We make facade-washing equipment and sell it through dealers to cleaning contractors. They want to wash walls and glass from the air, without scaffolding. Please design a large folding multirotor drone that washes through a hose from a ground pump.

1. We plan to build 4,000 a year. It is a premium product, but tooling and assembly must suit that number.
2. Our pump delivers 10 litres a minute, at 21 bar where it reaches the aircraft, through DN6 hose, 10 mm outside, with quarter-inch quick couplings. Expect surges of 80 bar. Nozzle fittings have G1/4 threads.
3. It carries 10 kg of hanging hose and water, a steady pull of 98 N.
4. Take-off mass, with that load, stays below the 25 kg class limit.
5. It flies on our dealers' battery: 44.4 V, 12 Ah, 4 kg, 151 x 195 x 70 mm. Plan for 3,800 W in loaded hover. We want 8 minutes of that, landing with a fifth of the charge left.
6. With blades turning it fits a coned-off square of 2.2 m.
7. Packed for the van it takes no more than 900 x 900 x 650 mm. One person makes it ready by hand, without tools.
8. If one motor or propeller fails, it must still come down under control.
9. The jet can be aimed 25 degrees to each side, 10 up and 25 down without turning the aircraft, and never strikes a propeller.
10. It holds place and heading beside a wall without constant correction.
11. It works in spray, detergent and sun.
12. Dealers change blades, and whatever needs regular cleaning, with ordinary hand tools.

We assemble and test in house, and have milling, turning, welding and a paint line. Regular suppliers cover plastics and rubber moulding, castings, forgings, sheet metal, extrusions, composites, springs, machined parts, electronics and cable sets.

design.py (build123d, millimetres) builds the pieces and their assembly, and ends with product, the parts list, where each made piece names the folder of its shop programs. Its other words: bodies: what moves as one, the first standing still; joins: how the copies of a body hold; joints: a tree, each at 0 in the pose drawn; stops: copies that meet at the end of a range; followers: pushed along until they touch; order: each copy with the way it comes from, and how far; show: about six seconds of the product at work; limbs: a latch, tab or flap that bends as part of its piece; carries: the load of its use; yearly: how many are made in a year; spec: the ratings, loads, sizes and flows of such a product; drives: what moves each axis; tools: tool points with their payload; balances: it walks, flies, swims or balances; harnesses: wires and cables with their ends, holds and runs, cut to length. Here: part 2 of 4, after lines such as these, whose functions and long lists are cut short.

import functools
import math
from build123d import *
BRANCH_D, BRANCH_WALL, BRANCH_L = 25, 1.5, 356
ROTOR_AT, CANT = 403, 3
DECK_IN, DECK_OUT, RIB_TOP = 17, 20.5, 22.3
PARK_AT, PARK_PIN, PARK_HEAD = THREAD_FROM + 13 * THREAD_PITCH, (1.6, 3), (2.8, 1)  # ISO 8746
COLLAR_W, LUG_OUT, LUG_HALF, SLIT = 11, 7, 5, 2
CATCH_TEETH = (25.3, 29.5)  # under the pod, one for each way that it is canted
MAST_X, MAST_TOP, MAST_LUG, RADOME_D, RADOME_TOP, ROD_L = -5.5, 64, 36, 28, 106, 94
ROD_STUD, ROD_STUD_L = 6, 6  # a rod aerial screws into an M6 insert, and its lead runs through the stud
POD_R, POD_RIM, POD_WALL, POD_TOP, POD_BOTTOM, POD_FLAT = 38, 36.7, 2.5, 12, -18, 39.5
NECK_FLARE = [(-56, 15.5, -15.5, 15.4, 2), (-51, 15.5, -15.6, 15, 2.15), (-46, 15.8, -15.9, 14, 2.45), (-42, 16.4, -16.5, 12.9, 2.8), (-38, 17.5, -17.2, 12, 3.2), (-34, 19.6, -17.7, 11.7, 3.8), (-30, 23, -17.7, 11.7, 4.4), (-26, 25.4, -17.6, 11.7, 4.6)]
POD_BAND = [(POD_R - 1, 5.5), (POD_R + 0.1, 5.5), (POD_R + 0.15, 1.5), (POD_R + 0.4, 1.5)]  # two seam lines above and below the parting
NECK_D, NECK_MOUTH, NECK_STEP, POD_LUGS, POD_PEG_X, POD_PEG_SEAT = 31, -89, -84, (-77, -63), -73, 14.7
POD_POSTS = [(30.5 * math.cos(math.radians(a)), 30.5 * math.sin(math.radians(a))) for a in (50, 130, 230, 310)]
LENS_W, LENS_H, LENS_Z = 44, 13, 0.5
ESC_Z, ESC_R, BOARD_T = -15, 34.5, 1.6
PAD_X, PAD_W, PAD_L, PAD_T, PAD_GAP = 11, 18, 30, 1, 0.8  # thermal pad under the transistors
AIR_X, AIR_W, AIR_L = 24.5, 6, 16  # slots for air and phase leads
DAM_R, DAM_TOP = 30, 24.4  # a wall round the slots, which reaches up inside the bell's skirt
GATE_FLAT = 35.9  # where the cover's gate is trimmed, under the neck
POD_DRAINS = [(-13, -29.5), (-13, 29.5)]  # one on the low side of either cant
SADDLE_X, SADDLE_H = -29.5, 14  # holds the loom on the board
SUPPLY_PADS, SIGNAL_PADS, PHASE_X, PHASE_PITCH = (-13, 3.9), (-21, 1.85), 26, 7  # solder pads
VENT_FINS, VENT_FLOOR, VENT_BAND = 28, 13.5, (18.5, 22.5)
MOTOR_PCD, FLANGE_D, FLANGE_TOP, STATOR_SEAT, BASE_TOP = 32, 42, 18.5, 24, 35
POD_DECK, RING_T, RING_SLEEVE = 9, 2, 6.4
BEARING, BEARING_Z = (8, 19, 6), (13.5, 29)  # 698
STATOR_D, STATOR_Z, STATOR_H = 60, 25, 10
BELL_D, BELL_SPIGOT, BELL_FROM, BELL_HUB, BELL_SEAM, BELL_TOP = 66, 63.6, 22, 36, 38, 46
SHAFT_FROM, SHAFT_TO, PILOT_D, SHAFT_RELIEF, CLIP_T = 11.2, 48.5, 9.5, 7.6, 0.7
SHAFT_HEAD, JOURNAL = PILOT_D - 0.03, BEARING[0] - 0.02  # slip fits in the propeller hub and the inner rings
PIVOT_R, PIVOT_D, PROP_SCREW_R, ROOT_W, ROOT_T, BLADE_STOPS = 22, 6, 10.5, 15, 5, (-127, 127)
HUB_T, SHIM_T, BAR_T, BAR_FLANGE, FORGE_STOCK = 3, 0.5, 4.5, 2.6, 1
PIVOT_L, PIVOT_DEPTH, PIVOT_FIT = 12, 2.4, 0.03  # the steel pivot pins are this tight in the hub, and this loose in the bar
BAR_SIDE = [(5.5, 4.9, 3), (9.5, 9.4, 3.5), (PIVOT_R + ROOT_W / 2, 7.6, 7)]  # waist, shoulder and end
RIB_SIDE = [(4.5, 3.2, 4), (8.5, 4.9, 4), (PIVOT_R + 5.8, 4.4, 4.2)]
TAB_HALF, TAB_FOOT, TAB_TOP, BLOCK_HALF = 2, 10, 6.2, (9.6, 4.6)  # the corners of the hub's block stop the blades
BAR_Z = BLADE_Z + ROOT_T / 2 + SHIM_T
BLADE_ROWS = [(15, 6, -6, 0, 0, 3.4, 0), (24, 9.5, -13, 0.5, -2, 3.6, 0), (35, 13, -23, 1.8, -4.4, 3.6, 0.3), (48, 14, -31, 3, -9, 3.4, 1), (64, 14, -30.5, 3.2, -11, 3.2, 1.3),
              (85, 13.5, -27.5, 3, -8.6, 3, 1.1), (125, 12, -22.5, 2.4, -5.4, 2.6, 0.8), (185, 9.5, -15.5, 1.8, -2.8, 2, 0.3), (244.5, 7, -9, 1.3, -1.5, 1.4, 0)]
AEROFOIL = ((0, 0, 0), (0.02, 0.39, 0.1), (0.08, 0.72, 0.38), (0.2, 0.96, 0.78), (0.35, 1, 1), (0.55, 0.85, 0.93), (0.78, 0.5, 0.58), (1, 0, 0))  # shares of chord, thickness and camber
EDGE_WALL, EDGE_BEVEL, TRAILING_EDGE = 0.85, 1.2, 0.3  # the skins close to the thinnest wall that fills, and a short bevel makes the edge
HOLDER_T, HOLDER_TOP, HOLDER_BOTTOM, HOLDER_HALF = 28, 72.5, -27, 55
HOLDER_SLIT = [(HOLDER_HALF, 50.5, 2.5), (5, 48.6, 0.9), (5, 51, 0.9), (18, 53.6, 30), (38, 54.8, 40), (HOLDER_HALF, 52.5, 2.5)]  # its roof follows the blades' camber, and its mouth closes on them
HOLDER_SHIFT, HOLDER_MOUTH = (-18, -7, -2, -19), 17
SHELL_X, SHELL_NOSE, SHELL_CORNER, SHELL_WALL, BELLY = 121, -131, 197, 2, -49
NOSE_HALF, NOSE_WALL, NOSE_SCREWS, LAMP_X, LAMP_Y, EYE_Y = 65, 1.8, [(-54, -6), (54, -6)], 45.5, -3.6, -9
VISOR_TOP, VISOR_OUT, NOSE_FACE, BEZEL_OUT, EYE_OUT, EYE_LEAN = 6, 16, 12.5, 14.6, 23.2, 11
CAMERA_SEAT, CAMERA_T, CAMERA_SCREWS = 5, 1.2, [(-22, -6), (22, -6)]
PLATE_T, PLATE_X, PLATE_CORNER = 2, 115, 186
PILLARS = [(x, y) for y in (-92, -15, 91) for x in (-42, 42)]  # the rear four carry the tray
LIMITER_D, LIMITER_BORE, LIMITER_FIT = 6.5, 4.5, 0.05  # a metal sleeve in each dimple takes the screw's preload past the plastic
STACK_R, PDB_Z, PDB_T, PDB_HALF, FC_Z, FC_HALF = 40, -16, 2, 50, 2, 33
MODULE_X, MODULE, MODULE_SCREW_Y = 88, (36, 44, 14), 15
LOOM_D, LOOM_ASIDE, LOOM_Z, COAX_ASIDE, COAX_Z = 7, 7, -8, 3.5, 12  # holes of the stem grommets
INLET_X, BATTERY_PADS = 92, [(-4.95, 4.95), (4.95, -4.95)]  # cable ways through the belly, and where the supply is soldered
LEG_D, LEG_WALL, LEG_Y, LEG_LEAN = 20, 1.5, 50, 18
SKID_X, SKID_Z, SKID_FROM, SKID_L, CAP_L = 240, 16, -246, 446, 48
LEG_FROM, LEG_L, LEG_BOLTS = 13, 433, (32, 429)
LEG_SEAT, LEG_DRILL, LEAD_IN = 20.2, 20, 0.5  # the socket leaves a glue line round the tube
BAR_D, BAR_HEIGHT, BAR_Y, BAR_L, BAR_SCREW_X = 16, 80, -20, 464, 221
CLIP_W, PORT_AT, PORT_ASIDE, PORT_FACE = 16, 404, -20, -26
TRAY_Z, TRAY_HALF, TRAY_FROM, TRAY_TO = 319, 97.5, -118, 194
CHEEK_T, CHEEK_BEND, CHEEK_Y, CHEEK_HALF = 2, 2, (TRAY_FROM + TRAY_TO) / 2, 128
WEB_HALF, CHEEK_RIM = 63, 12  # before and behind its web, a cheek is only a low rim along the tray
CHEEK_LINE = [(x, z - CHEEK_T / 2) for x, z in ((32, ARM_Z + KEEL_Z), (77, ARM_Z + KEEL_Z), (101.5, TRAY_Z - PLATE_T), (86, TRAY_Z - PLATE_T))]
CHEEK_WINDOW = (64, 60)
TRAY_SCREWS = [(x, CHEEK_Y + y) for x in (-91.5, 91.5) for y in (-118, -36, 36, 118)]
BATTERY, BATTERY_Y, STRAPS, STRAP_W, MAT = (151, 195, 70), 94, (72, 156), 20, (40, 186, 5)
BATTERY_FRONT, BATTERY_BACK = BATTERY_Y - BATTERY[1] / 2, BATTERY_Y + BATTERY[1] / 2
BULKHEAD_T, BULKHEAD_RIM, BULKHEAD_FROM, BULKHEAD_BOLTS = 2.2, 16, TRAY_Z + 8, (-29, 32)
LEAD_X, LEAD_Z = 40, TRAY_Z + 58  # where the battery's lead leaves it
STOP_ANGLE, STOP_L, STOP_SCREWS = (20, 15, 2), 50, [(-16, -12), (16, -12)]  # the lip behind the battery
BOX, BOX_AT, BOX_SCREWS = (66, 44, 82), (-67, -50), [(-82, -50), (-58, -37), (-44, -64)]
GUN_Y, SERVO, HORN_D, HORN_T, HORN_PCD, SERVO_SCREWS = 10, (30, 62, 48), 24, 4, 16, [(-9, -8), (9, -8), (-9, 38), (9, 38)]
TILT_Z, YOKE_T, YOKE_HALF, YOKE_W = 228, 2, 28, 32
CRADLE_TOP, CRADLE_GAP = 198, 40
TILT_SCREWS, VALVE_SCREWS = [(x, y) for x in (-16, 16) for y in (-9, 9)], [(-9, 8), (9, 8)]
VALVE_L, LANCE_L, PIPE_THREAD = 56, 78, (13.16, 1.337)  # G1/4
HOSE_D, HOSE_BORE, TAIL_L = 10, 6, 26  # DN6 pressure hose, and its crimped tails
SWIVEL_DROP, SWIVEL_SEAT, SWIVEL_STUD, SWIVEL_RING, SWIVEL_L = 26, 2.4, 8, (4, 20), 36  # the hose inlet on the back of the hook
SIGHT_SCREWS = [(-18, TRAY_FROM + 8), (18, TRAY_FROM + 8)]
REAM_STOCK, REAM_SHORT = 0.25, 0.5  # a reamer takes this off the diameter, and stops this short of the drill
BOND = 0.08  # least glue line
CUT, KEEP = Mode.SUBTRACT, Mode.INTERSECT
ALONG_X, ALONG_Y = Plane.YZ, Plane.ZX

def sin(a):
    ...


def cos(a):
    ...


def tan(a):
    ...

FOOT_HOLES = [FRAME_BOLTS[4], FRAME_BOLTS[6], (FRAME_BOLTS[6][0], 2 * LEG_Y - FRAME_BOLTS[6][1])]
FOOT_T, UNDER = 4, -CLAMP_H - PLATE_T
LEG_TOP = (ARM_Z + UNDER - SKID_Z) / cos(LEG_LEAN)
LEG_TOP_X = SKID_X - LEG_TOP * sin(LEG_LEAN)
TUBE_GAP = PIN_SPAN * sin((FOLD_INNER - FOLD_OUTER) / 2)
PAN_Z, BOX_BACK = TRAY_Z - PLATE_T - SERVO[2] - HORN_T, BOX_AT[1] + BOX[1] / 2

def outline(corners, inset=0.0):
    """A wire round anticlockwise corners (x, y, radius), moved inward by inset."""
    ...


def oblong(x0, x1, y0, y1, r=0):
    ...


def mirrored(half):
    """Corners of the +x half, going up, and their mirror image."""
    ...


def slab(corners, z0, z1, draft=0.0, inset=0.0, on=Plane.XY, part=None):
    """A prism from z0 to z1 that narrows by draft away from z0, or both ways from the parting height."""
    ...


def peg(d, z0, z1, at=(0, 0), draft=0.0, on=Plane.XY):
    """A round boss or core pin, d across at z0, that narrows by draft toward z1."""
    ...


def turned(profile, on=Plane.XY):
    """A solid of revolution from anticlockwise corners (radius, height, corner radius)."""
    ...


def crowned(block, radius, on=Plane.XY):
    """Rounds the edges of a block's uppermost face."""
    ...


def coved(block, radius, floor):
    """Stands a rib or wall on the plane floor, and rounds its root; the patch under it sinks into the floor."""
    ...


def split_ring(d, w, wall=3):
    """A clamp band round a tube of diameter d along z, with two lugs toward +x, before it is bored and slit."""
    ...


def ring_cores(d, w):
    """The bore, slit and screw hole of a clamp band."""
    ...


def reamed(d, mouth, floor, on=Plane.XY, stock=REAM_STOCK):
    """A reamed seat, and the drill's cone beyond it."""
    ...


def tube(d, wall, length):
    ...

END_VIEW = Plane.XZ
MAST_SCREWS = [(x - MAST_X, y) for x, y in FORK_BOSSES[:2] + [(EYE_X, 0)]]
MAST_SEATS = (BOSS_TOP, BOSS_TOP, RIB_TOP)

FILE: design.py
def make_antenna_foot():
    lugs = [(Plane((0, 0, 0), x_dir=(x, y, 0), z_dir=(0, 0, 1)), math.hypot(x, y), seat) for (x, y), seat in zip(MAST_SCREWS, MAST_SEATS)]
    with BuildPart() as p:
        add(turned([(0, RIB_TOP), (17.3, RIB_TOP), (15.4, 52), (14.6, 53), (14.4, MAST_TOP), (12.3, MAST_TOP), (12.2, MAST_TOP + 3), (0, MAST_TOP + 3)]))
        add(slab([(16.4 * cos(a), 16.4 * sin(a), 5) for a in range(0, 360, 45)], 38, MAST_TOP - 0.5, 0.7))
        add([slab([(10, -7.5), (r + 5.4, -5.2, 4.5), (r + 5.4, 5.2, 4.5), (10, 7.5)], RIB_TOP, MAST_LUG, 1.5, on=on) for on, r, _ in lugs])
        add(turned([(0, RIB_TOP), (15.2, RIB_TOP), (14.8, 29), (12.4, 52), (11.8, MAST_TOP - 2), (10, MAST_TOP - 2), (9.9, MAST_TOP + 1), (3, MAST_TOP + 1), (3, MAST_TOP + 3), (0, MAST_TOP + 3)]), mode=CUT)
        for on, r, seat in lugs:
            hollow = slab(oblong(8, r + 3.9, -3.9, 3.9, 3.8), RIB_TOP, seat, 1, on=on) if seat > RIB_TOP else slab(oblong(8, r - 5, -4.4, 4.4, 1), RIB_TOP, MAST_LUG - 2, 1, on=on)
            add([hollow, peg(6, seat + 2, MAST_TOP, (r, 0), -0.6, on), peg(3.2, seat, seat + 2, (r, 0), on=on)], mode=CUT)
    return p.part


def make_radome():
    r, h = RADOME_D / 2, RADOME_TOP - MAST_TOP
    with BuildPart() as p:
        add(turned([(r - 1.6, 0), (r + 0.2, 0), (r - 0.25, h, 1.5), (0, h), (0, h - 1.8), (r - 2.05, h - 1.8, 0.6)]))
    return p.part


# ---------------------------------------------------------------- pods and motors

SEAM_AFT = Plane((0, 0, 0), x_dir=(-1, 0, 0), z_dir=(0, 0, 1))


def pod_form(inset, z0, z1, draft, part):
    ring = [(POD_R - inset - abs(z - part) * tan(draft), z) for z in sorted({z0, part, z1})]
    return turned([(0, z0), *ring, (0, z1)], SEAM_AFT)


def lens_window(inset=0.0, to=45):
    return slab(oblong(-LENS_W / 2, LENS_W / 2, LENS_Z - LENS_H / 2, LENS_Z + LENS_H / 2, 5.5), 25, to, -1, inset + 0.2, on=ALONG_X)


def lens_relief(to=45):
    """Room for the stub of the lens's gate; the glue fills it."""
    return slab(oblong(-1.6, 1.6, LENS_Z - LENS_H / 2 - 0.4, LENS_Z, 0.4), 25, to, -1, on=ALONG_X)


def air_slots(z0, z1):
    return [Rot(0, 0, a) * slab(oblong(AIR_X - AIR_W / 2, AIR_X + AIR_W / 2, -AIR_L / 2, AIR_L / 2, 2.5), z0, z1) for a in (0, 90, 180, 270)]


def neck_core(start=NECK_MOUTH):
    """The tube's seat, and the wire way that runs on under the deck."""
    floor, end, r = BRANCH_L - ROTOR_AT, -32, BRANCH_D / 2 - 0.2
    roof = [(15, floor), (15, end + 1), (POD_DECK - 0.6, end + 1), (POD_DECK - 0.5, -38), (r, floor)]
    return turned([(0, start), (r, start), (r - (end - start) * tan(0.51), end), (0, end)], ALONG_X).cut(slab(roof, -15, 15, on=ALONG_Y))


def neck_section(x, half, low, high, fullness):
    """Widest in the parting; the lower half stays nearly round."""
    points = []
    for a in range(-90, 270, 15):
        height, power = (high, fullness) if sin(a) > 0 else (-low, 2 + (fullness - 2) ** 2 / 8)
        reach = (abs(cos(a)) ** power + abs(sin(a)) ** power) ** (-1 / power)
        points.append(Vector(x, half * (0.85 * reach + 0.15) * cos(a), height * reach * sin(a)))
    return Wire([Edge.make_spline(points, periodic=True, parameters=list(range(25)))])


def pod_moulding():
    r, deck, lug_z = NECK_D / 2, POD_DECK, -BRANCH_D / 2 - LUG_OUT
    rows = [(x, r, -r, r, 2) for x in range(NECK_MOUTH, -60, 7)] + NECK_FLARE
    neck = Solid.make_loft([neck_section(*row) for row in rows])
    lug = slab(oblong(-8, 8, -LUG_HALF - 0.08, LUG_HALF + 0.08), -12, -25, 0.6) & slab(mirrored([(4, lug_z - 4.2, 4.2), (6.6, -12)]), -6, 6, on=END_VIEW)
    with BuildPart() as p:
        add(turned([(0, POD_BOTTOM), (POD_RIM, POD_BOTTOM), (POD_R - 0.3, -11, 30), (POD_R, 0), (POD_R - 0.3, POD_TOP), (0, POD_TOP)], SEAM_AFT))
        add([neck, turned([(r, -z) for r, z in POD_BAND] + POD_BAND[::-1], SEAM_AFT)])
        add(slab([(-19, -POD_FLAT, 0.8), (19, -POD_FLAT, 0.8), (19, 2.6 - POD_FLAT, 0.8), (14, 2.6 - POD_FLAT), (14, -33), (-14, -33), (-14, 2.6 - POD_FLAT), (-19, 2.6 - POD_FLAT, 0.8)], POD_BOTTOM + 0.5, POD_TOP - 0.5, 0.6, part=0))
        add([Pos(x, 0, 0) * lug for x in POD_LUGS])
        add(slab([(0.4, NECK_MOUTH - 1), (17, NECK_MOUTH - 1), (17, NECK_STEP + 0.3), (1, NECK_STEP, 4.5)], -17, 17, on=ALONG_Y), mode=CUT)
        add([peg(9, 13, 16.3, (POD_PEG_X, 0), 3)] + [slab(oblong(POD_PEG_X - 5, POD_PEG_X + 5, y - 1.6, y + 1.6, 1), 11, 15.8, 2) for y in (-8, 8)])
        add(pod_form(POD_WALL, POD_BOTTOM, deck, 0.6, POD_BOTTOM), mode=CUT)
        for x, y in POD_POSTS:
            add([peg(6, ESC_Z + BOARD_T, deck + 1, (x, y), -0.6), slab(oblong(32, 36.2, -0.8, 0.8), ESC_Z + BOARD_T + 0.5, deck + 1, -0.6, on=Plane((0, 0, 0), x_dir=(x, y, 0), z_dir=(0, 0, 1)))])
        add([peg(2.4, ESC_Z, ESC_Z + 10, at) for at in POD_POSTS], mode=CUT)
        add([neck_core(), lens_window(), lens_relief(), *air_slots(deck - 1, POD_TOP + 1)], mode=CUT)
        add(slab(oblong(NECK_MOUTH - 2, -56, -SLIT / 2, SLIT / 2, 0.9), -10, -26, -0.6), mode=CUT)
        add([peg(3.4, -8, 8, (lug_z, x), on=ALONG_Y) for x in POD_LUGS] + [peg(2.4, 10, 18, (POD_PEG_X, 0)), peg(5.9, POD_PEG_SEAT, 18, (POD_PEG_X, 0), -3)], mode=CUT)
        Hole(10.5)
        with PolarLocations(MOTOR_PCD / 2, 4, 45):
            Hole(RING_SLEEVE / 2 + 0.1)
    return p.part


def make_motor_pod():
    moulding = pod_moulding()
    with BuildPart() as p:
        add(moulding)
        add(reamed(BRANCH_D, NECK_MOUTH, BRANCH_L - ROTOR_AT, ALONG_X), mode=CUT)
    return p.part


def make_lamp_lens():
    def barrel(r):
        return turned([(POD_R - 2, LENS_Z - 11), (r - 0.6, LENS_Z - 11), (r + 1.9, LENS_Z, 40), (r - 0.6, LENS_Z + 11), (POD_R - 2, LENS_Z + 11)], SEAM_AFT)
    with BuildPart() as p:
        add(barrel(POD_R + 0.2))
        with GridLocations(0, 3, 1, 12):
            Box(2 * POD_R + 10, 1.2, 30, mode=CUT)
        add(barrel(POD_R - 0.2))
        add(lens_window(0.1), mode=KEEP)
    return p.part


def make_pod_cover():
    low = POD_BOTTOM - 2
    with BuildPart() as p:
        add(pod_form(POD_R - POD_RIM + 0.1, low, POD_BOTTOM, 25, POD_BOTTOM))
        add(slab(oblong(-GATE_FLAT, POD_R, -POD_R, POD_R), POD_BOTTOM, low, 2), mode=KEEP)
        add(pod_form(POD_WALL + 0.2, POD_BOTTOM, POD_BOTTOM + 1.5, 3, POD_BOTTOM).cut(pod_form(POD_WALL + 1.5, POD_BOTTOM, POD_BOTTOM + 1.5, -3, POD_BOTTOM)))  # spigot
        add([peg(7.4, POD_BOTTOM, ESC_Z, at, 5) for at in POD_POSTS])
        add(slab(oblong(PAD_X - PAD_W / 2, PAD_X + PAD_W / 2, -PAD_L / 2, PAD_L / 2, 2), ESC_Z - PAD_GAP, POD_BOTTOM, -5))
        add([slab(oblong(-28 + abs(y) / 2, 28 - abs(y) / 2, y - 1, y + 1, 0.9), low, low - 2.2, 5) for y in range(-15, 16, 5)])
        add([slab(oblong(-9, 9, s * y - 1.1, s * y + 1.1), low, low - 2.2, 18) for s in (-1, 1) for y in CATCH_TEETH])
        add([peg(3.3, low, ESC_Z, at, -2) for at in POD_POSTS] + [peg(3, low, POD_BOTTOM, at, -3) for at in POD_DRAINS], mode=CUT)
    return p.part


def make_thermal_pad():
    with BuildPart() as p:
        with BuildSketch():
            RectangleRounded(PAD_W, PAD_L, 2)
        extrude(amount=PAD_T)
    return p.part


def make_vent_ring():
    """Air from the pod rises inside the dam and through the stator's hub; the bell's vanes drive it down past the windings and out between the fins."""
    low, high = VENT_BAND
    r = BELL_D / 2 + 0.7
    fin = Solid.make_loft([Pos(0, 0, z) * outline(oblong(inner, outer, -t, t)) for z, inner, outer, t in ((POD_TOP, 30.8, 36.8, 0.7), (low + 0.1, r, r + 2.3, 0.8))], ruled=True)
    with BuildPart() as p:
        add(peg(64, VENT_FLOOR, POD_TOP, draft=3))
        with PolarLocations(0, VENT_FINS, 180 / VENT_FINS):
            add(fin)
        add(turned([(r, low), (r + 2.1, low), (r + 1.3, high), (r + 0.1, high)]))
        add(turned([(DAM_R - 1.35, VENT_FLOOR), (DAM_R + 0.15, VENT_FLOOR), (DAM_R, DAM_TOP), (DAM_R - 1.2, DAM_TOP)]))
        add(air_slots(POD_TOP, VENT_FLOOR), mode=CUT)
        Hole(7)
        with PolarLocations(MOTOR_PCD / 2, 4, 45):
            Hole(RING_SLEEVE / 2 + 0.1)
    return p.part


def make_motor_ring():
    """Under the pod's deck; its sleeves meet the motor's foot, so that the screws tighten on metal."""
    with BuildPart() as p:
        add(turned([(11.1, POD_DECK - RING_T), (20.4, POD_DECK - RING_T, 1.2), (20.5, POD_DECK), (11, POD_DECK)]))  # rounded where the phase leads pass
        with PolarLocations(MOTOR_PCD / 2, 4, 45):
            add(peg(RING_SLEEVE, POD_DECK, VENT_FLOOR, draft=1.5))
            add(peg(3.2, VENT_FLOOR, POD_DECK - RING_T, draft=-2), mode=CUT)
    return p.part


BASE_OUTSIDE = [(FLANGE_D / 2 - 0.4, VENT_FLOOR), (FLANGE_D / 2, VENT_FLOOR + 0.4), (FLANGE_D / 2, FLANGE_TOP), (13, FLANGE_TOP), (13, STATOR_Z), (STATOR_SEAT / 2, STATOR_Z), (STATOR_SEAT / 2, BASE_TOP - 0.5), (STATOR_SEAT / 2 - 0.5, BASE_TOP)]
BASE_BORE, BEARING_SEAT = 17, BEARING[1] - 0.01


def make_motor_base():
    seat, low, high = BEARING_SEAT / 2, BEARING_Z[0] + BEARING[2], BEARING_Z[1]
    with BuildPart() as p:
        with BuildSketch(Plane.XZ):
            Polygon(*BASE_OUTSIDE, (seat + 0.4, BASE_TOP), (seat, BASE_TOP - 0.4), (seat, high), (BASE_BORE / 2, high), (BASE_BORE / 2, low), (seat, low), (seat, VENT_FLOOR + 0.4), (seat + 0.4, VENT_FLOOR), align=None)
        revolve(axis=Axis.Z)
        with PolarLocations(MOTOR_PCD / 2, 4, 45):
            Hole(1.5)
    return p.part


BELL_DOME = [(BELL_D / 2, 41.5, 1), (30.2, 42.8, 0.8), (29.4, 44.4, 0.8), (27.6, BELL_TOP, 1.5)]


@functools.cache
def bell_hollow():
    """The forged underside, between the hub, the screws' boss and ten fan vanes."""
    low, roof = BELL_HUB - 4, BELL_TOP - 2
    with BuildPart() as p:
        add(turned([(5.2, low), (30.6, low), (29.8, 40.2, 2), (26.5, roof, 2.5), (6.3, roof, 1.5)]))
        add(slab(oblong(-PROP_SCREW_R - 3.4, PROP_SCREW_R + 3.4, -3.4, 3.4, 3.3), 39.5, BELL_TOP, -5), mode=CUT)
        with PolarLocations(0, 10, 18):
            add(slab(oblong(17.5, 33, -1, 1, 0.9), 39.8, BELL_TOP, -5), mode=CUT)
        roots = p.faces().filter_by(Plane.XY).sort_by(Axis.Z)[-1].edges()
        fillet(roots.filter_by(lambda edge: math.hypot(*tuple(edge @ 0.5)[:2]) < 25), 1.5)
    return p.part


def bell_forging():
    """Stock lies on the hub's face and all over the outside; the rim is long enough to chuck."""
    low, hub, r, top = BELL_HUB - 3, BELL_HUB - FORGE_STOCK, BELL_D / 2 + FORGE_STOCK, BELL_TOP + FORGE_STOCK
    return turned([(0, hub), (10, hub), (10, low), (r + 0.6, low), (r, 42.4, 2), (28.4, top, 2), (0, top)]).cut(bell_hollow())


def make_bell_cap():
    hollow, spigot = bell_hollow(), BELL_SPIGOT / 2
    with BuildPart() as p:
        add(turned([(0, BELL_HUB), (spigot, BELL_HUB), (spigot, BELL_SEAM), (BELL_D / 2, BELL_SEAM), *BELL_DOME, (0, BELL_TOP)]))
        add(hollow, mode=CUT)
        Hole(BEARING[0] / 2 - 0.015)
        with GridLocations(2 * PROP_SCREW_R, 0, 2, 1):
            Hole(1.5)
    return p.part


SHAFT_GROOVE = (BEARING_Z[0] - CLIP_T - 0.03, BEARING_Z[0] + 0.02)  # for DIN 6799 6


def make_motor_shaft():
    """Thrust passes from the bell to the head, and from the clip to the lower bearing; a wave spring under the bell keeps the clip seated."""
    with BuildPart() as p:
        add([peg(JOURNAL, SHAFT_FROM, BELL_HUB), peg(BEARING[0], BELL_HUB, BELL_TOP), peg(SHAFT_HEAD, BELL_TOP, SHAFT_TO)])
        rims = p.edges().filter_by(GeomType.CIRCLE).sort_by(Axis.Z)
        chamfer([rims[0], rims[-1]], 0.4)
        add([turned(oblong(3, 5, *SHAFT_GROOVE)), turned(oblong(SHAFT_RELIEF / 2, 5, BELL_TOP - CLIP_T, BELL_TOP))], mode=CUT)
    return p.part


def make_speed_controller():
    with BuildPart() as p:
        with BuildSketch():
            Circle(ESC_R)
            for d, holes in ((3.2, POD_POSTS + [(SADDLE_X, 0)]), (2.2, [(SUPPLY_PADS[0], s * SUPPLY_PADS[1]) for s in (-1, 1)]), (1.6, [(PHASE_X, s * PHASE_PITCH) for s in (-1, 0, 1)])):
                with Locations(*holes):
                    Circle(d / 2, mode=CUT)
        extrude(amount=BOARD_T)
    return p.part


STACK_HOLES = [(a * STACK_R * cos(45), b * STACK_R * cos(45)) for a in (-1, 1) for b in (-1, 1)]


def stack_board(half, thickness):
    with BuildPart() as p:
        with BuildSketch():
            RectangleRounded(2 * half, 2 * half, 4)
            with Locations(*STACK_HOLES):
                Circle(1.6, mode=CUT)
        extrude(amount=thickness)
    return p.part


def make_power_board():
    with BuildPart() as p:
        add(stack_board(PDB_HALF, PDB_T))
        with Locations(*BATTERY_PADS):
            Hole(2.75)
    return p.part


def make_flight_controller():
    return stack_board(FC_HALF, BOARD_T)


# ---------------------------------------------------------------- propellers

def blade_row(x):
    """The blade's sizes at any station, on a smooth curve through the rows."""
    rows = BLADE_ROWS
    k = max(i for i in range(len(rows) - 1) if rows[i][0] <= max(x, rows[0][0]))
    rates = [[(v - u) / (b[0] - a[0]) for u, v in zip(a, b)] for a, b in zip(rows, rows[1:])]
    slopes = [rates[0], *([2 * p * q / (p + q) if p * q > 0 else 0 for p, q in zip(a, b)] for a, b in zip(rates, rates[1:])), rates[-1]]
    h = rows[k + 1][0] - rows[k][0]
    t = (x - rows[k][0]) / h
    return [(1 + 2 * t) * (1 - t) ** 2 * a + t * (1 - t) ** 2 * h * p + t * t * (3 - 2 * t) * b + t * t * (t - 1) * h * q for a, b, p, q in zip(rows[k], rows[k + 1], slopes[k], slopes[k + 1])]


BLADE_SPANS = [(BLADE_ROWS[a][0], BLADE_ROWS[b][0], steps) for a, b, steps in ((0, 3, 11), (3, 5, 6), (5, -1, 4))]


def aerofoil_line(row, side=0):
    """Points of a section's back (1), face (-1) or mean line (0), from the nose to the trailing edge."""
    x, lead, trail, lead_z, trail_z, t, camber = row
    nose, tail, body = Vector(x, lead, lead_z), Vector(x, trail, trail_z), t - 0.35 * EDGE_WALL
    chord = (tail - nose) * (1 - EDGE_BEVEL / (lead - trail))
    skin = [nose + chord * c + Vector(0, 0, (camber + 0.24 * body) * arch + side * (body * full + EDGE_WALL * c) / 2) for c, full, arch in AEROFOIL]
    return skin + [tail + Vector(0, 0, side * TRAILING_EDGE / 2 - 0.2)]


def aerofoil(row):
    """Back and face leave the round nose upright, and end at a thin trailing edge."""
    lines, steps = {side: aerofoil_line(row, side) for side in (1, -1)}, [math.sqrt(c) for c, _, _ in AEROFOIL]
    skins = [Edge.make_spline(line[:-1], [Vector(0, 0, 1.3 * side * row[5]), (line[-2] - line[-3]) * (2 / (1 - AEROFOIL[-2][0]))], parameters=steps, scale=False) for side, line in lines.items()]
    return Wire([*skins, *Wire.make_polygon(lines[1][-2:] + lines[-1][:-3:-1], close=False).edges()])


@functools.cache
def make_ccw_blade():
    w = ROOT_W / 2
    with BuildPart() as p:
        add([Solid.make_loft([aerofoil(blade_row(a + (b - a) * k / steps)) for k in range(steps + 1)]) for a, b, steps in BLADE_SPANS])
        add(slab([(-w, -w, w - 0.01), (23, -w, 12), (31, -2.5, 3), (31, 2.5, 3), (23, w, 12), (-w, w, w - 0.01)], -ROOT_T / 2, ROOT_T / 2, 2, part=0))
        Hole(PIVOT_D / 2 + 0.12)
    return p.part


def make_cw_blade():
    blade = make_ccw_blade()
    with BuildPart() as p:
        add(blade)
        mirror(about=Plane.XZ, mode=Mode.REPLACE)
    return p.part


PILOT_DEPTH, HUB_TOP = 3, BAR_Z - BELL_TOP


def lengthwise(quarter):
    """An outline that is symmetric both ways, from the corners of one quarter."""
    return mirrored([(x, -y, r) for x, y, r in quarter] + quarter[::-1])


def hub_forging(stock=0.0):
    """Stock lies on the sole, on the block and on the two washer seats."""
    x, y = BLOCK_HALF
    steps = [(0, TAB_FOOT), (HUB_T + 1, TAB_FOOT - 0.4), (HUB_TOP - 1.2, TAB_TOP)]
    tabs = Solid.make_loft([Pos(0, 0, z) * outline(oblong(-half, half, -reach, reach, 1.5)) for z, reach in steps for half in [TAB_HALF + (HUB_TOP - z) * tan(4)]], ruled=True)
    with BuildPart() as p:
        add([crowned(slab(lengthwise(BAR_SIDE), 0, BAR_FLANGE, 4), 0.8), tabs, slab(oblong(-x, x, -y, y, 1.5), 0, HUB_TOP + stock, 3, -HUB_TOP * tan(3))])
        add([peg(12.8, BAR_FLANGE, HUB_T + stock, (s * PIVOT_R, 0), 5) for s in (-1, 1)])
        if stock:
            extrude(p.faces().sort_by(Axis.Z)[0], stock, taper=4)
    return p.part


def make_propeller_hub():
    forging = hub_forging()
    with BuildPart() as p:
        add(forging)
        add(reamed(PILOT_D, 0, PILOT_DEPTH, stock=0.2), mode=CUT)  # pilot on the shaft's head
        with GridLocations(2 * PIVOT_R, 0, 2, 1):
            Hole((PIVOT_D - PIVOT_FIT) / 2)
        with GridLocations(2 * PROP_SCREW_R, 0, 2, 1):
            Hole(1.6)
    return p.part


def clamp_bar_forging(stock=0.0):
    with BuildPart() as p:
        add(crowned(slab(lengthwise(BAR_SIDE), -stock, BAR_FLANGE, 4, part=0), 1.2))
        add(crowned(slab(lengthwise(RIB_SIDE), 0, BAR_T, 5), 1.2))
    return p.part


def make_clamp_bar():
    forging = clamp_bar_forging()
    with BuildPart() as p:
        add(forging)
        with GridLocations(2 * PIVOT_R, 0, 2, 1):
            add([peg(PIVOT_D + PIVOT_FIT, 0, PIVOT_DEPTH), peg(PIVOT_D - 0.2, 0, PIVOT_DEPTH + REAM_SHORT)], mode=CUT)
        with GridLocations(2 * PROP_SCREW_R, 0, 2, 1):
            Hole(1.6)
    return p.part


def make_blade_holder():
    """x across the two branches, y up; firm closed-cell EVA, 100 kg/m3, 50 Shore C."""
    x, w, jaw, mouth = TUBE_GAP / 2, HOLDER_HALF, TUBE_GAP / 2 + 12, HOLDER_MOUTH / 2
    half = [(jaw - 6, HOLDER_BOTTOM, 3), (jaw + 1, -19, 2), (jaw, -mouth, 2), (x, -mouth), (x, mouth), (jaw + 2, mouth, 2), (w - 7, 18, 4), *HOLDER_SLIT, (w, 60, 5), (w - 11, HOLDER_TOP, 5)]
    with BuildPart() as p:
        add(slab(mirrored(half), -HOLDER_T / 2, HOLDER_T / 2, 0.6, part=0))
        add([peg(BRANCH_D - 0.6, 0, up * HOLDER_T / 2, (s * x, 0), -1) for s in (-1, 1) for up in (-1, 1)], mode=CUT)
    return p.part


# ---------------------------------------------------------------- landing gear

def make_leg():
    with BuildPart() as p:
        add(tube(LEG_D, LEG_WALL, LEG_L))
        add([peg(3.2, -LEG_D, LEG_D, (0, x - LEG_FROM), on=ALONG_Y) for x in LEG_BOLTS], mode=CUT)
    return p.part


def make_skid():
    with BuildPart() as p:
        add(tube(LEG_D, LEG_WALL, SKID_L))
    return p.part


def make_crossbar():
    with BuildPart() as p:
        add(tube(BAR_D, LEG_WALL, BAR_L))
        with Locations((BAR_L / 2 - BAR_SCREW_X, 0), (BAR_L / 2 + BAR_SCREW_X, 0)):
            Hole(1.6)
    return p.part


FOOT_FACE = Plane((0, 0, 0), x_dir=(cos(LEG_LEAN), 0, -sin(LEG_LEAN)), z_dir=(sin(LEG_LEAN), 0, cos(LEG_LEAN)))
FOOT_SPOTS = [(x - LEG_TOP_X, y - LEG_Y) for x, y in FOOT_HOLES]
FOOT_DEPTH, FOOT_FLOOR, BOLT_SEAT = 36, LEG_FROM + LEG_L - LEG_TOP, 12.5


def leg_socket_casting():
    """z up the leg, from where its axis meets the bottom plate."""
    flange = slab([(-22, -4, 4), (-1, -25, 4), (8, -25, 4), (13.4, -6, 8), (13.4, 6, 8), (8, 25, 4), (-1, 25, 4), (-22, 4, 4)], 10, -12, 1.5) & slab(oblong(-50, 50, -50, 50), -FOOT_T, 0, on=FOOT_FACE)
    with BuildPart() as p:
        add(peg(24, -FOOT_DEPTH, 6, draft=-0.8))
        add(slab(oblong(-3.6, 3.6, -BOLT_SEAT + 0.12, BOLT_SEAT - 0.12, 0.8), -FOOT_DEPTH, 2, -0.6))
        split(bisect_by=FOOT_FACE, keep=Keep.BOTTOM)
        add(flange)
        add([peg(LEG_D - 0.4, -FOOT_DEPTH, FOOT_FLOOR, draft=1), peg(15, FOOT_FLOOR, FOOT_FLOOR + 3.5, draft=10)], mode=CUT)
    return p.part


def make_leg_socket():
    with BuildPart() as p:
        add(leg_socket_casting())
        add([reamed(LEG_SEAT, -FOOT_DEPTH, FOOT_FLOOR, stock=LEG_SEAT - LEG_DRILL), peg(LEG_SEAT + 2 * LEAD_IN, -FOOT_DEPTH, 1 - FOOT_DEPTH, draft=45)], mode=CUT)
        add([peg(3.4, 1, -FOOT_T - 1, at, on=FOOT_FACE) for at in FOOT_SPOTS] + [peg(3.2, -20, 20, (LEG_BOLTS[1] - LEG_TOP, 0), on=ALONG_Y)], mode=CUT)
    return p.part


TEE_ENDS, TEE_TOP = (-33, 21), 44


def tee_cores():
    r = LEG_D / 2 + BOND
    a, b = TEE_ENDS
    return [turned([(0, a), (r - a * tan(0.52), a), (r, 0), (r + b * tan(0.52), b), (0, b)], ALONG_Y), peg(2 * r, LEG_FROM, TEE_TOP, draft=-0.52), peg(LEG_D - 2 * LEG_WALL, LEG_FROM, 0, draft=1)]

def make_skid_tee():
    """y along the skid, z up the leg."""
    a, b = TEE_ENDS
    with BuildPart() as p:
        add(turned([(0, a), (12.4, a, 0.8), (13.4, -14, 20), (13.4, 12, 20), (12.6, b, 0.8), (0, b)], ALONG_Y))
        add(turned([(0, 0), (12.6, 0), (12.1, TEE_TOP, 0.8), (0, TEE_TOP)]))
        add(peg(8, -BOLT_SEAT, BOLT_SEAT, (LEG_BOLTS[0], 0), on=ALONG_Y))
        add([*tee_cores(), peg(3.2, -20, 20, (LEG_BOLTS[0], 0), on=ALONG_Y)], mode=CUT)
    return p.part


def make_skid_cap():
    r = LEG_D / 2 - 0.4
    with BuildPart() as p:
        add(turned([(0, -5), (SKID_Z, -5, 6), (SKID_Z, CAP_L - 5, 4), (r + 0.6, CAP_L - 5), (r, CAP_L - 6), (r, 0), (0, 0)]))
        add(peg(7, -5, -3.5, draft=20), mode=CUT)
    return p.part


def make_leg_clip():
    with BuildPart() as p:
        add(split_ring(LEG_D, CLIP_W))
        add(ring_cores(LEG_D, CLIP_W), mode=CUT)
    return p.part


STUB, STUB_END = Plane((0, LEG_D / 2 + 2, 0), x_dir=(1, 0, 0), z_dir=(0, cos(LEG_LEAN), sin(LEG_LEAN))), 36


def stub_core():
    """Hollows the stub from below."""
    return slab([(-4.4, -4.4, 4), (4.4, -4.4, 4), (4.7, 9), (-4.7, 9)], -5, 35, on=STUB) & slab(oblong(-8, 8, 14, 33), -10, 20, 1)


def make_radar_clip():
    with BuildPart() as p:
        add([split_ring(LEG_D, CLIP_W), peg(14, -3, 40, on=STUB) & slab(oblong(-10, 10, 0, STUB_END), -10, 20, 1, part=(STUB_END - STUB.origin.Y) * tan(LEG_LEAN))])
        add(ring_cores(LEG_D, CLIP_W) + [stub_core()], mode=CUT)
    return p.part


JAW_W, JAW_AT, JAW_TURN, JAW_TOP = 13, (-18.2, 20.2), 95, 30


def clip_core(to=-CLIP_W / 2):
    """The hose clip's bore and slit draw down the leg."""
    return [peg(LEG_D - 0.6, CLIP_W / 2, to, draft=-0.55), slab(oblong(0, LEG_D / 2 + 14, -SLIT / 2, SLIT / 2), CLIP_W / 2, to, -0.6)]


def hose_clip_moulding():
    """A clamp band with two jaws for the DN6 ground hose, 10 across: the mouth is 0.85 of it, and opens under about 25 N."""
    seat, mouth, t, r = HOSE_D / 2 + 0.1, 0.85 * HOSE_D / 2, 1.3, LEG_D / 2
    arm = [(seat + t, 1.6, 1), (seat + t, 19.5, 0.4), (seat + 0.2, 19.5, 0.4), (mouth, 16, 1), (seat, 13, 2), (seat, 4.2, 3)]
    block = [(-11, -6), (-11, 7), (-13.2, 7), (-13.4, JAW_TOP, 2), (-22.6, JAW_TOP, 2), (-20.5, 5, 3), (-15, -6, 1)]
    finger = [(-19.5, 8.5), (-19.5, 11.5), (-27, 10, 4), (-27, 1, 0.9), (-24.5, 1, 0.9), (-24.5, 7.7, 1.5)]
    jaws = END_VIEW.location * Pos(*JAW_AT) * Rot(0, 0, JAW_TURN)
    with BuildPart() as p:
        add(peg(LEG_D + 6, -CLIP_W, CLIP_W) & slab(oblong(-20, 20, -CLIP_W / 2, CLIP_W / 2), -20, 20, 0.6, on=END_VIEW, part=0))
        add(slab(oblong(r, r + LUG_OUT + 4.5, -4.5, 4.5, 1), -LUG_HALF, LUG_HALF, 0.6, on=END_VIEW, part=0))
        add([slab(side, -JAW_W / 2, JAW_W / 2, 0.6, on=END_VIEW, part=0) for side in (block, finger)] + [jaws * slab(mirrored(arm), -JAW_W / 2, JAW_W / 2, 0.6, part=0)])
        add([slab([(-18.3, 5.5, 1), (-14.6, -2.6, 0.5), (-15.6, 27.8, 1), (-20.2, 27.8, 1)], s * 1.2, s * JAW_W, -1, on=END_VIEW) for s in (-1, 1)], mode=CUT)
        add([*clip_core(), peg(3.4, -8, 8, (0, r + LUG_OUT), on=ALONG_Y)], mode=CUT)
    return p.part


def make_hose_clip():
    moulding = hose_clip_moulding()
    with BuildPart() as p:
        add(moulding)
        Cylinder(LEG_D / 2, CLIP_W + 2, mode=CUT)
    return p.part


POST_X, POST_H = SKID_X - BAR_SCREW_X, BAR_HEIGHT - SKID_Z


def saddle_core(top=POST_H):
    r = BAR_D / 2
    return [slab([(POST_H - r, -r, r - 0.01), (top + 1, -r), (top + 1, r), (POST_H - r, r, r - 0.01)], POST_X - 13, POST_X + 13, on=ALONG_X), peg(2.55, POST_H - 7, POST_H - 18.5, (0, POST_X), 1, ALONG_Y)]


def make_bar_post():
    """z along the skid, x inward, y up."""
    web = [(-5, 10.5), (8.5, 7.5), (POST_X + 9, POST_H - 10), (POST_X - 9, POST_H - 10)]
    with BuildPart() as p:
        add(slab(web, -7, 7, 0.6, part=0))
        add([slab(web, up * 1.5, up * 8, -2, 2.6) for up in (-1, 1)], mode=CUT)
        add([split_ring(LEG_D, CLIP_W), slab(oblong(POST_X - 11, POST_X + 11, POST_H - 10.5, POST_H - 3, 1), -9, 9, 0.6, part=0), peg(6.6, POST_H - 10, POST_H - 20, (0, POST_X), on=ALONG_Y)])
        add(ring_cores(LEG_D, CLIP_W) + saddle_core(), mode=CUT)
    return p.part


HOOK_HUB, HOOK_W, HOOK_DROP, HOOK_T, ROLL_D, ROLL_Y = 56, 32, 57, 4, 22, 38


def make_hose_hook():
    """z along the crossbar, x up, y forward; it ends in a hollow roll."""
    t, roll = HOOK_T / 2, (ROLL_D / 2 - HOOK_DROP - 0.5, ROLL_Y)
    hook = [(-9, -t), (-9, t), (HOOK_T - HOOK_DROP, t, 12), (HOOK_T - HOOK_DROP, ROLL_Y), (-HOOK_DROP, ROLL_Y), (-HOOK_DROP, -t, 16)]
    with BuildPart() as p:
        add(split_ring(BAR_D, HOOK_HUB, 4))
        add([slab(hook, -HOOK_W / 2, HOOK_W / 2, 1, part=0)] + [peg(ROLL_D, 0, s * HOOK_W / 2, roll, 1) for s in (-1, 1)])
        add([peg(ROLL_D - 2 * HOOK_T, 0, s * HOOK_W / 2, roll, -1) for s in (-1, 1)], mode=CUT)
        add([slab(oblong(-SWIVEL_DROP - 12, -9, -SWIVEL_SEAT, SWIVEL_SEAT), -HOOK_W / 2, HOOK_W / 2, 0.6, part=0)])
        add(ring_cores(BAR_D, HOOK_HUB) + [peg(SWIVEL_STUD + 0.3, -5, 5, (0, -SWIVEL_DROP), on=ALONG_Y)], mode=CUT)
    return p.part


PORT = oblong(-14, 14, PORT_ASIDE - 5.5, PORT_ASIDE + 5.5, 2)
PORT_EAR, PORT_SCREWS, PORT_HOOD = 2.5, [(z, PORT_ASIDE) for z in (-18.5, 18.5)], PORT_FACE + 21  # the hood covers the solder cups


def port_cores(to=PORT_FACE):
    return [slab(PORT, PORT_HOOD + 1, to, -0.52, on=ALONG_Y), *(peg(2.3, PORT_FACE + 11, to, at, on=ALONG_Y) for at in PORT_SCREWS)]


def make_port_holder():
    face, top = PORT_FACE + PORT_EAR, PORT_SCREWS[1][0] + 3.3
    with BuildPart() as p:
        add(split_ring(LEG_D, CLIP_W))
        add([slab(web, -7, 7, 0.6, part=0) for web in ([(-13, -20.5), (-3, -11), (-6.5, -10), (-13, -16.5)], oblong(-13, -8.5, -8, -5.2))])
        add(slab(oblong(PORT_ASIDE - 8, PORT_ASIDE + 8, face, PORT_HOOD, 1), -17, 17, 0.6, part=0))
        add(slab(oblong(PORT_ASIDE - 3.4, PORT_ASIDE + 3.4, face - 0.15, face + 10, 0.5), -top, top, 0.6, part=0))
        add(port_cores() + ring_cores(LEG_D, CLIP_W), mode=CUT)
    return p.part


# ---------------------------------------------------------------- tray and washing gear

def bent_strip(line, t, radius, half):
    """Sheet of thickness t along a centre line (x, z), from -half to half in y."""
    with BuildPart() as p:
        with BuildSketch(Plane.XZ):
            with BuildLine():
                FilletPolyline(*line, radius=radius + t / 2)
            trace(line_width=t)
        extrude(amount=half, both=True)
    return p.part


KNEE, HEEL = (Vector(x, 0, z) for x, z in CHEEK_LINE[1:3])
CHEEK_WEB = Plane((KNEE + HEEL) / 2, x_dir=(0, 1, 0), z_dir=(KNEE.Z - HEEL.Z, 0, HEEL.X - KNEE.X))
RIM_TOP = CHEEK_RIM - (KNEE - HEEL).length / 2
WEB_HOLES = [(BATTERY_FRONT - 9 - CHEEK_Y, up) for up in BULKHEAD_BOLTS]
HEAD_HOLES, SOLE_HOLES = ([(x, y - CHEEK_Y) for x, y in holes if x > 0] for holes in (PILLARS[2:], TRAY_SCREWS))


def make_tray_cheek():
    """It hangs on two pillars, and its lower flange reaches under the tray."""
    notch = [(WEB_HALF, RIM_TOP, 10), (CHEEK_HALF + 1, RIM_TOP), (CHEEK_HALF + 1, 80), (WEB_HALF, 80)]
    with BuildPart() as p:
        add(bent_strip(CHEEK_LINE, CHEEK_T, CHEEK_BEND, CHEEK_HALF))
        rear = slab(notch, -60, 5, on=CHEEK_WEB)
        add([rear, rear.mirror(Plane.XZ)], mode=CUT)
        with BuildSketch(CHEEK_WEB):
            RectangleRounded(*CHEEK_WINDOW, 8)
            with Locations(*[(s * y, up) for y, up in WEB_HOLES for s in (-1, 1)]):  # one cheek serves both sides
                Circle(1.7)
        extrude(amount=2, both=True, mode=CUT)
        add([peg(d, z - 2, z + 2, at) for d, z, holes in ((4.5, KNEE.Z, HEAD_HOLES), (3.4, HEEL.Z, SOLE_HOLES)) for at in holes], mode=CUT)
    return p.part


BULKHEAD = Plane((0, BATTERY_FRONT, BULKHEAD_FROM), x_dir=(1, 0, 0), z_dir=(0, -1, 0))
BULKHEAD_SEATS = [Pos(0, CHEEK_Y) * Rot(0, 0, 90 - 90 * s) * CHEEK_WEB.location * Pos(s * y, up, -CHEEK_T / 2) for s in (1, -1) for y, up in WEB_HOLES]
BULKHEAD_FACE = mirrored([(KNEE.X + (KNEE.Z - z) * (HEEL.X - KNEE.X) / (KNEE.Z - HEEL.Z) - CHEEK_T / 2 / CHEEK_WEB.z_dir.X, z - BULKHEAD_FROM, 5) for z in (BULKHEAD_FROM, KNEE.Z - 3.5)])


def bulkhead_moulding():
    """x across, y up, z forward. It braces the two cheeks, and the battery stops against the ribs on its back."""
    height, lead, floor = BULKHEAD_FACE[1][1], LEAD_Z - BULKHEAD_FROM, BULKHEAD_RIM - BULKHEAD_T
    with BuildPart() as p:
        add(crowned(slab(BULKHEAD_FACE, 0, BULKHEAD_RIM, 0.55), 1.5 * BULKHEAD_T))
        add(crowned(slab(BULKHEAD_FACE, 0, floor, 0.55, BULKHEAD_T), BULKHEAD_T / 2), mode=CUT)
        add([slab(oblong(x - 0.8, x + 0.8, 1, height - 1), floor + 0.5, 0, 0.7) for x in (-60, -15, 15, 65)] + [slab(oblong(-90, 90, 25.2, 26.8), floor + 0.5, 0, 0.7)])
        add(slab(oblong(LEAD_X - 17, LEAD_X + 17, lead - 14, lead + 24, 6), floor, BULKHEAD_RIM, 3), mode=CUT)
    return p.part


def make_bulkhead():
    moulding = bulkhead_moulding()
    with BuildPart() as p:
        add(moulding)
        add([BULKHEAD.location.inverse() * seat * peg(3.4, 1, -BULKHEAD_T - 1) for seat in BULKHEAD_SEATS], mode=CUT)
    return p.part


def make_battery_stop():
    """Its foot lies under the battery, between the mats; the strapped battery can't lift over its lip."""
    foot, lip, t = STOP_ANGLE
    with BuildPart() as p:
        with BuildSketch(ALONG_X):
            Polygon((0, 0), (foot, 0), (foot, t), (t, t), (t, lip), (0, lip), align=None)
        extrude(amount=STOP_L / 2, both=True)
        with Locations(*[(x, -y) for x, y in STOP_SCREWS]):
            Hole(1.7)
    return p.part


YOKE_DROP = PAN_Z - TILT_Z
YOKE_LINE = [(s * (YOKE_HALF + YOKE_T / 2), z) for s, z in ((-1, -YOKE_DROP - 14), (-1, -YOKE_T / 2), (1, -YOKE_T / 2), (1, -YOKE_DROP - 14))]
HORN_HOLES = [(0, -HORN_PCD / 2), (0, HORN_PCD / 2)]


def make_yoke():
    with BuildPart() as p:
        add(bent_strip(YOKE_LINE, YOKE_T, YOKE_T, YOKE_W / 2))
        with Locations(*HORN_HOLES):
            Hole(1.7)
        add([peg(3.4, -40, 40, (y, -YOKE_DROP), on=ALONG_X) for _, y in HORN_HOLES], mode=CUT)
    return p.part


def make_cradle_post():
    h = CRADLE_GAP / 2
    with BuildPart() as p:
        add(turned([(0, -h), (3.8, -h), (4.1, 0), (3.8, h), (0, h)]))
        add([slab(oblong(-a, a, -b, b, 1), -h, h, 0.6, part=0) for a, b in ((9, 1.5), (1.5, 7))])
        add(turned([(0, -h), (1.85, -h), (1.65, 0), (1.85, h), (0, h)]), mode=CUT)
    return p.part


SIGHT_FACE = mirrored([(24, -49, 3), (26, -6, 1), (38, -6, 3), (38, 6, 3), (26, 6, 1), (26, 23, 3)])
SIGHT_HOLLOW = [(x, y, 3.8 if r > 1 else r) for x, y, r in SIGHT_FACE]
SIGHT_EYE, SIGHT_HOLES = -27, [(0, -13), (0, 13)]


def sight_moulding():
    """On the tray's front edge: x across, y up from the tray's top, z forward."""
    with BuildPart() as p:
        add(slab(SIGHT_FACE, 0, 8, 1.5))
        add(crowned(slab(SIGHT_HOLLOW, 0, 5.5, 1.5, 2.2), 1.1), mode=CUT)
        add(coved(slab(oblong(-22.5, 22.5, -PLATE_T - 3, -PLATE_T, 0.5), 6, -14, 0.52, part=0), 1.2, -Plane.XY.offset(5.5)))
        add([slab(oblong(-14, 14, 14, 17, 1), 5, 9), peg(13, 5, 9, (0, SIGHT_EYE))], mode=CUT)
        add([peg(3.4, 5, 9, (x, SIGHT_EYE + y)) for x, y in SIGHT_HOLES], mode=CUT)
    return p.part


def make_sight_bracket():
    with BuildPart() as p:
        add(sight_moulding())
        add([peg(3.4, -8, 0, (TRAY_FROM - y, x), on=ALONG_Y) for x, y in SIGHT_SCREWS], mode=CUT)
    return p.part


LANCE_BORE, LANCE_THREAD, ORIFICE = 7, 10, 1.9  # 10 litres a minute at 21 bar, with 11 N of recoil
TIP_FLATS = 13  # they keep the fan level, so that at full tilt it passes under pods and blades


def make_lance():
    with BuildPart() as p:  # G1/4 at both ends
        add(peg(PIPE_THREAD[0], 0, LANCE_L))
        chamfer(p.edges().filter_by(GeomType.CIRCLE), 1)
        Hole(LANCE_BORE / 2)
    return p.part


def make_battery_mat():
    with BuildPart() as p:
        with BuildSketch():
            RectangleRounded(*MAT[:2], 4)
        extrude(amount=MAT[2])
    return p.part


# ---------------------------------------------------------------- bought parts

def ring(outside, bore, z0, z1):
    with BuildPart() as p:
        with BuildSketch(Plane.XY.offset(z0)):
            Circle(outside / 2)
            Circle(bore / 2, mode=CUT)
        extrude(amount=z1 - z0)
    return p.part


def socket_screw(d, length, head):
    top = head[-1][1]
    with BuildPart() as p:
        add(turned([(0, -length), (d / 2 - 0.35, -length), (d / 2, 0.35 - length), *head, (0, top)]))
        with BuildSketch(Plane.XY.offset(top)):
            RegularPolygon((d + 1) / 4, 6, major_radius=False)
        extrude(amount=-0.37 * d, mode=CUT)
    return p.part


def button_screw(d, length):
    return socket_screw(d, length, [(d / 2, 0), (0.95 * d, 0), (0.95 * d, 0.1 * d), (0.78 * d, 0.36 * d), (0.42 * d, 0.55 * d)])


def cap_screw(d, length):
    return socket_screw(d, length, [(d / 2, 0), (2.75, 0), (2.75, d - 0.3), (2.45, d)])


def tapping_screw(length, d=2.9):
    head, top = 0.95 * d, 0.83 * d
    with BuildPart() as p:
        add(turned([(0, -length), (0.3, -length), (d / 2, 0.8 * d - length), (d / 2, 0), (head, 0), (head, 0.58 * top), (0.65 * head, top), (0, top)]))
        with BuildSketch(Plane.XY.offset(top)):
            Rectangle(d, d / 4)
            Rectangle(d / 4, d)
        extrude(amount=-0.45 * d, mode=CUT)
    return p.part


def hexagon(flats, bore, height, crown=0.0):
    with BuildPart() as p:
        with BuildSketch():
            RegularPolygon(flats / 2, 6, major_radius=False)
        extrude(amount=height)
        if crown:
            add(peg(flats - 0.3, height, height + crown, draft=14))
        Hole(bore / 2)
    return p.part


def make_press_nut():
    with BuildPart() as p:
        add([peg(6.3, 0, 1.5), peg(4.2, 0, -0.9)])
        Hole(1.5)
    return p.part


def make_shell_sleeve():
    lead = SHELL_WALL / 4
    with BuildPart() as p:
        add([peg(LIMITER_D, 0, SHELL_WALL - lead), peg(LIMITER_D, SHELL_WALL - lead, SHELL_WALL, draft=15)])
        Hole(LIMITER_BORE / 2)
    return p.part


def e_clip(groove, outside, t):
    with BuildPart() as p:
        add(ring(outside, groove, 0, t))
        add(slab(oblong(0, outside, -0.42 * groove, 0.42 * groove), 0, t), mode=CUT)
    return p.part


def make_rivet():
    with BuildPart() as p:
        add(turned([(0, 10), (1.5, 10), (1.5, 13.4), (2.7, 14.6), (0, 14.6)]))
    return p.part


def make_parking_pin():
    (d, length), (head, height) = PARK_PIN, PARK_HEAD
    with BuildPart() as p:
        with BuildSketch(Plane.XZ):
            with BuildLine():
                Polyline((0, height), (0, -length), (d / 2 + 0.02, -length), (d / 2 + 0.02, 0), (head / 2, 0))  # over the beads of its grooves
                TangentArc((0, height), (head / 2, 0), tangent=(1, 0))
            make_face()
        revolve(axis=Axis.Z)
    return p.part


def make_hinge_seal():
    with BuildPart() as p:
        Torus(11, 1.5)
    return p.part


def make_wire_saddle():
    """The loom runs along x; the barbed foot goes through a 3.2 hole in the board."""
    with BuildPart() as p:
        add([slab(oblong(-2, 2, -3, 3), 0, SADDLE_H), peg(LOOM_D + 2, -2, 2, (0, SADDLE_H), on=ALONG_X)])
        add(turned([(0, -BOARD_T - 2), (1.2, -BOARD_T - 2), (1.95, -BOARD_T), (1.55, -BOARD_T), (1.55, 0), (0, 0)]))
        add([peg(LOOM_D - 0.2, -2, 2, (0, SADDLE_H), on=ALONG_X), slab(oblong(-2, 2, -0.6, 0.6), -BOARD_T - 2, 5)], mode=CUT)
    return p.part


def make_stator():
    with BuildPart() as p:  # 24 wound teeth round a hub with air windows
        with BuildSketch(Plane.XY.offset(STATOR_Z)):
            Circle(STATOR_D / 2)
            with PolarLocations(24.5, 24, 7.5):
                Rectangle(13, 1.2, mode=CUT)
            Circle(STATOR_SEAT / 2 + 0.02, mode=CUT)
            with PolarLocations(14.8, 12):
                SlotOverall(5.6, 3, rotation=90, mode=CUT)
        extrude(amount=STATOR_H)
        for z, way in ((STATOR_Z, -1), (STATOR_Z + STATOR_H, 1)):
            with BuildSketch(Plane.XY.offset(z)):
                with PolarLocations(0, 24):
                    Polygon((19, -1.7), (28, -2.9), (28, 2.9), (19, 1.7), align=None)
            extrude(amount=2.5 * way)
    return p.part


def make_magnet_ring():
    with BuildPart() as p:  # 28 magnets
        add(ring(BELL_D, BELL_SPIGOT + 0.04, BELL_FROM, BELL_SEAM))
        with BuildSketch(Plane.XY.offset(STATOR_Z)):
            with PolarLocations(STATOR_D / 2 + 1.3, 28):
                Rectangle(1.8, 5.4)
        extrude(amount=STATOR_H)
    return p.part


def make_helix_antenna():
    with BuildPart() as p:
        add(peg(22, 0, 35))
    return p.part


def make_rod_aerial():
    with BuildPart() as p:
        add(turned([(0, -ROD_L), (4.6, -ROD_L, 3), (5.6, -8), (6.2, -7), (6.2, 0), (ROD_STUD / 2, 0), (ROD_STUD / 2, ROD_STUD_L), (0, ROD_STUD_L)]))
    return p.part


def make_nose_camera():
    body, front = EYE_OUT - 4.5, EYE_OUT + 0.4
    with BuildPart() as p:
        add(slab(oblong(-25, 25, -10, -2, 2), CAMERA_SEAT - CAMERA_T, CAMERA_SEAT))
        add(slab(oblong(-7, 7, EYE_Y - 7, EYE_Y + 7, 2), CAMERA_SEAT - CAMERA_T, body))
        add(Pos(0, EYE_Y) * turned([(0, body), (6, body), (6, front), (4.6, front), (4, front - 1), (0, front - 0.2)]))
        with Locations(*CAMERA_SCREWS):
            Hole(1.2)
    return p.part


def make_lamp():
    with BuildPart() as p:
        add([turned([(0, 0), (2.9, 0), (2.9, 1), (2.5, 1), (2.5, 8.6, 2.4), (0, 8.6)]), slab(oblong(-1.5, 1.5, -0.25, 0.25), -4, 0)])
    return p.part


def cased_unit(x, y, height, screws, z=0.0, depth=6, r=2.0):
    """A bought unit's case, with M3 holes that start at height z."""
    with BuildPart() as p:
        add(slab(oblong(*x, *y, r), 0, height))
        add([peg(3, z, z + depth, at) for at in screws], mode=CUT)
    return p.part


def tapped(spots, z0, z1, d=3, male=False, pitch=None):
    return [{"male": male, "d": d, "pitch": pitch or {3: 0.5, 4: 0.7}[d], "from": [*at, z0], "to": [*at, z1]} for at in spots]


MODULE_HOLES = [(0, -MODULE_SCREW_Y), (0, MODULE_SCREW_Y)]
BOX_HOLES = [(x - BOX_AT[0], y - BOX_AT[1]) for x, y in BOX_SCREWS]
DAMPER_H, DAMPER_STUD = FC_Z - PDB_Z - PDB_T, 12


def make_module():
    with BuildPart() as p:
        with BuildSketch():
            RectangleRounded(*MODULE[:2], 2)
            with Locations(*MODULE_HOLES):
                Circle(1.7, mode=CUT)
        extrude(amount=MODULE[2])
    return p.part


def make_tube_plug():
    r = BAR_D / 2 - LEG_WALL
    ribs = [corner for z in (-8.5, -6, -3.5) for corner in ((r - 0.5, z), (r + 0.3, z + 1.2), (r + 0.3, z + 2.2))]
    with BuildPart() as p:
        add(turned([(r - 2, -8.5), *ribs, (r - 0.5, -1), (r - 0.5, 0), (BAR_D / 2, 0), (BAR_D / 2 - 0.5, 1.5), (0, 1.5), (0, 0), (r - 2, 0)]))
    return p.part


def make_damper():
    with BuildPart() as p:
        add(turned([(0, -DAMPER_STUD), (1.5, -DAMPER_STUD), (1.5, 0), (3.5, 0), (3.5, 4), (2.6, DAMPER_H / 2), (3.5, DAMPER_H - 4), (3.5, DAMPER_H), (1.5, DAMPER_H), (1.5, DAMPER_H - 5.5), (0, DAMPER_H - 5.5)]))
    return p.part


def make_battery():
    w, length, h = BATTERY
    with BuildPart() as p:
        Box(w, length, h, align=(Align.CENTER, Align.CENTER, Align.MIN))
        fillet(p.edges().filter_by(Axis.Y), 6)
        with Locations((0, length / 2 + 6, h / 2)):
            Box(100, 16, 16)
            Box(84, 8, 16, mode=CUT)
    return p.part


def make_strap():
    loop = [(-BATTERY[0] / 2, -PLATE_T, 0.5), (BATTERY[0] / 2, -PLATE_T, 0.5), (BATTERY[0] / 2, MAT[2] + BATTERY[2], 6), (-BATTERY[0] / 2, MAT[2] + BATTERY[2], 6)]
    with BuildPart() as p:
        add(slab(loop, -STRAP_W / 2, STRAP_W / 2, inset=-1.5, on=END_VIEW))
        add(slab(loop, -STRAP_W, STRAP_W, on=END_VIEW), mode=CUT)
    return p.part


def make_battery_socket():
    with BuildPart() as p:
        add([slab(PORT, PORT_FACE + 15, PORT_FACE, -0.52, 0.1, on=ALONG_Y), slab(oblong(-22, 22, PORT_ASIDE - 5.5, PORT_ASIDE + 5.5, 4), PORT_FACE, PORT_FACE + PORT_EAR, on=ALONG_Y)])
        add([peg(3.2, PORT_FACE, PORT_FACE + PORT_EAR, at, on=ALONG_Y) for at in PORT_SCREWS], mode=CUT)
        add(slab(oblong(-10.7, 10.7, PORT_ASIDE - 4.6, PORT_ASIDE + 4.6, 2), PORT_FACE, PORT_FACE + 10, on=ALONG_Y), mode=CUT)
        add([peg(7, PORT_FACE + 2, PORT_FACE + 11, (z, PORT_ASIDE), on=ALONG_Y) for z in (-5.5, 5.5)])
    return p.part


def make_pan_servo():
    with BuildPart() as p:
        add(cased_unit((-SERVO[0] / 2, SERVO[0] / 2), (-16, SERVO[1] - 16), SERVO[2], SERVO_SCREWS, SERVO[2], -7))
        add([peg(8.1, 0, 14.1), peg(HORN_D + 1, 0, 0.3)], mode=CUT)
    return p.part


def make_pan_horn():
    with BuildPart() as p:
        add([peg(HORN_D, 0, HORN_T + 0.2), peg(8, HORN_T, HORN_T + 14)])
        with Locations(*HORN_HOLES):
            Hole(1.5)
    return p.part


def make_tilt_servo():
    half, drop = YOKE_HALF - HORN_T - 0.3, TILT_Z - CRADLE_TOP
    with BuildPart() as p:
        add(cased_unit((-half, half), (-15, 15), drop + 16, TILT_SCREWS, depth=7))
        add(peg(8.1, -half, half, (0, drop), on=ALONG_X), mode=CUT)
    return p.part
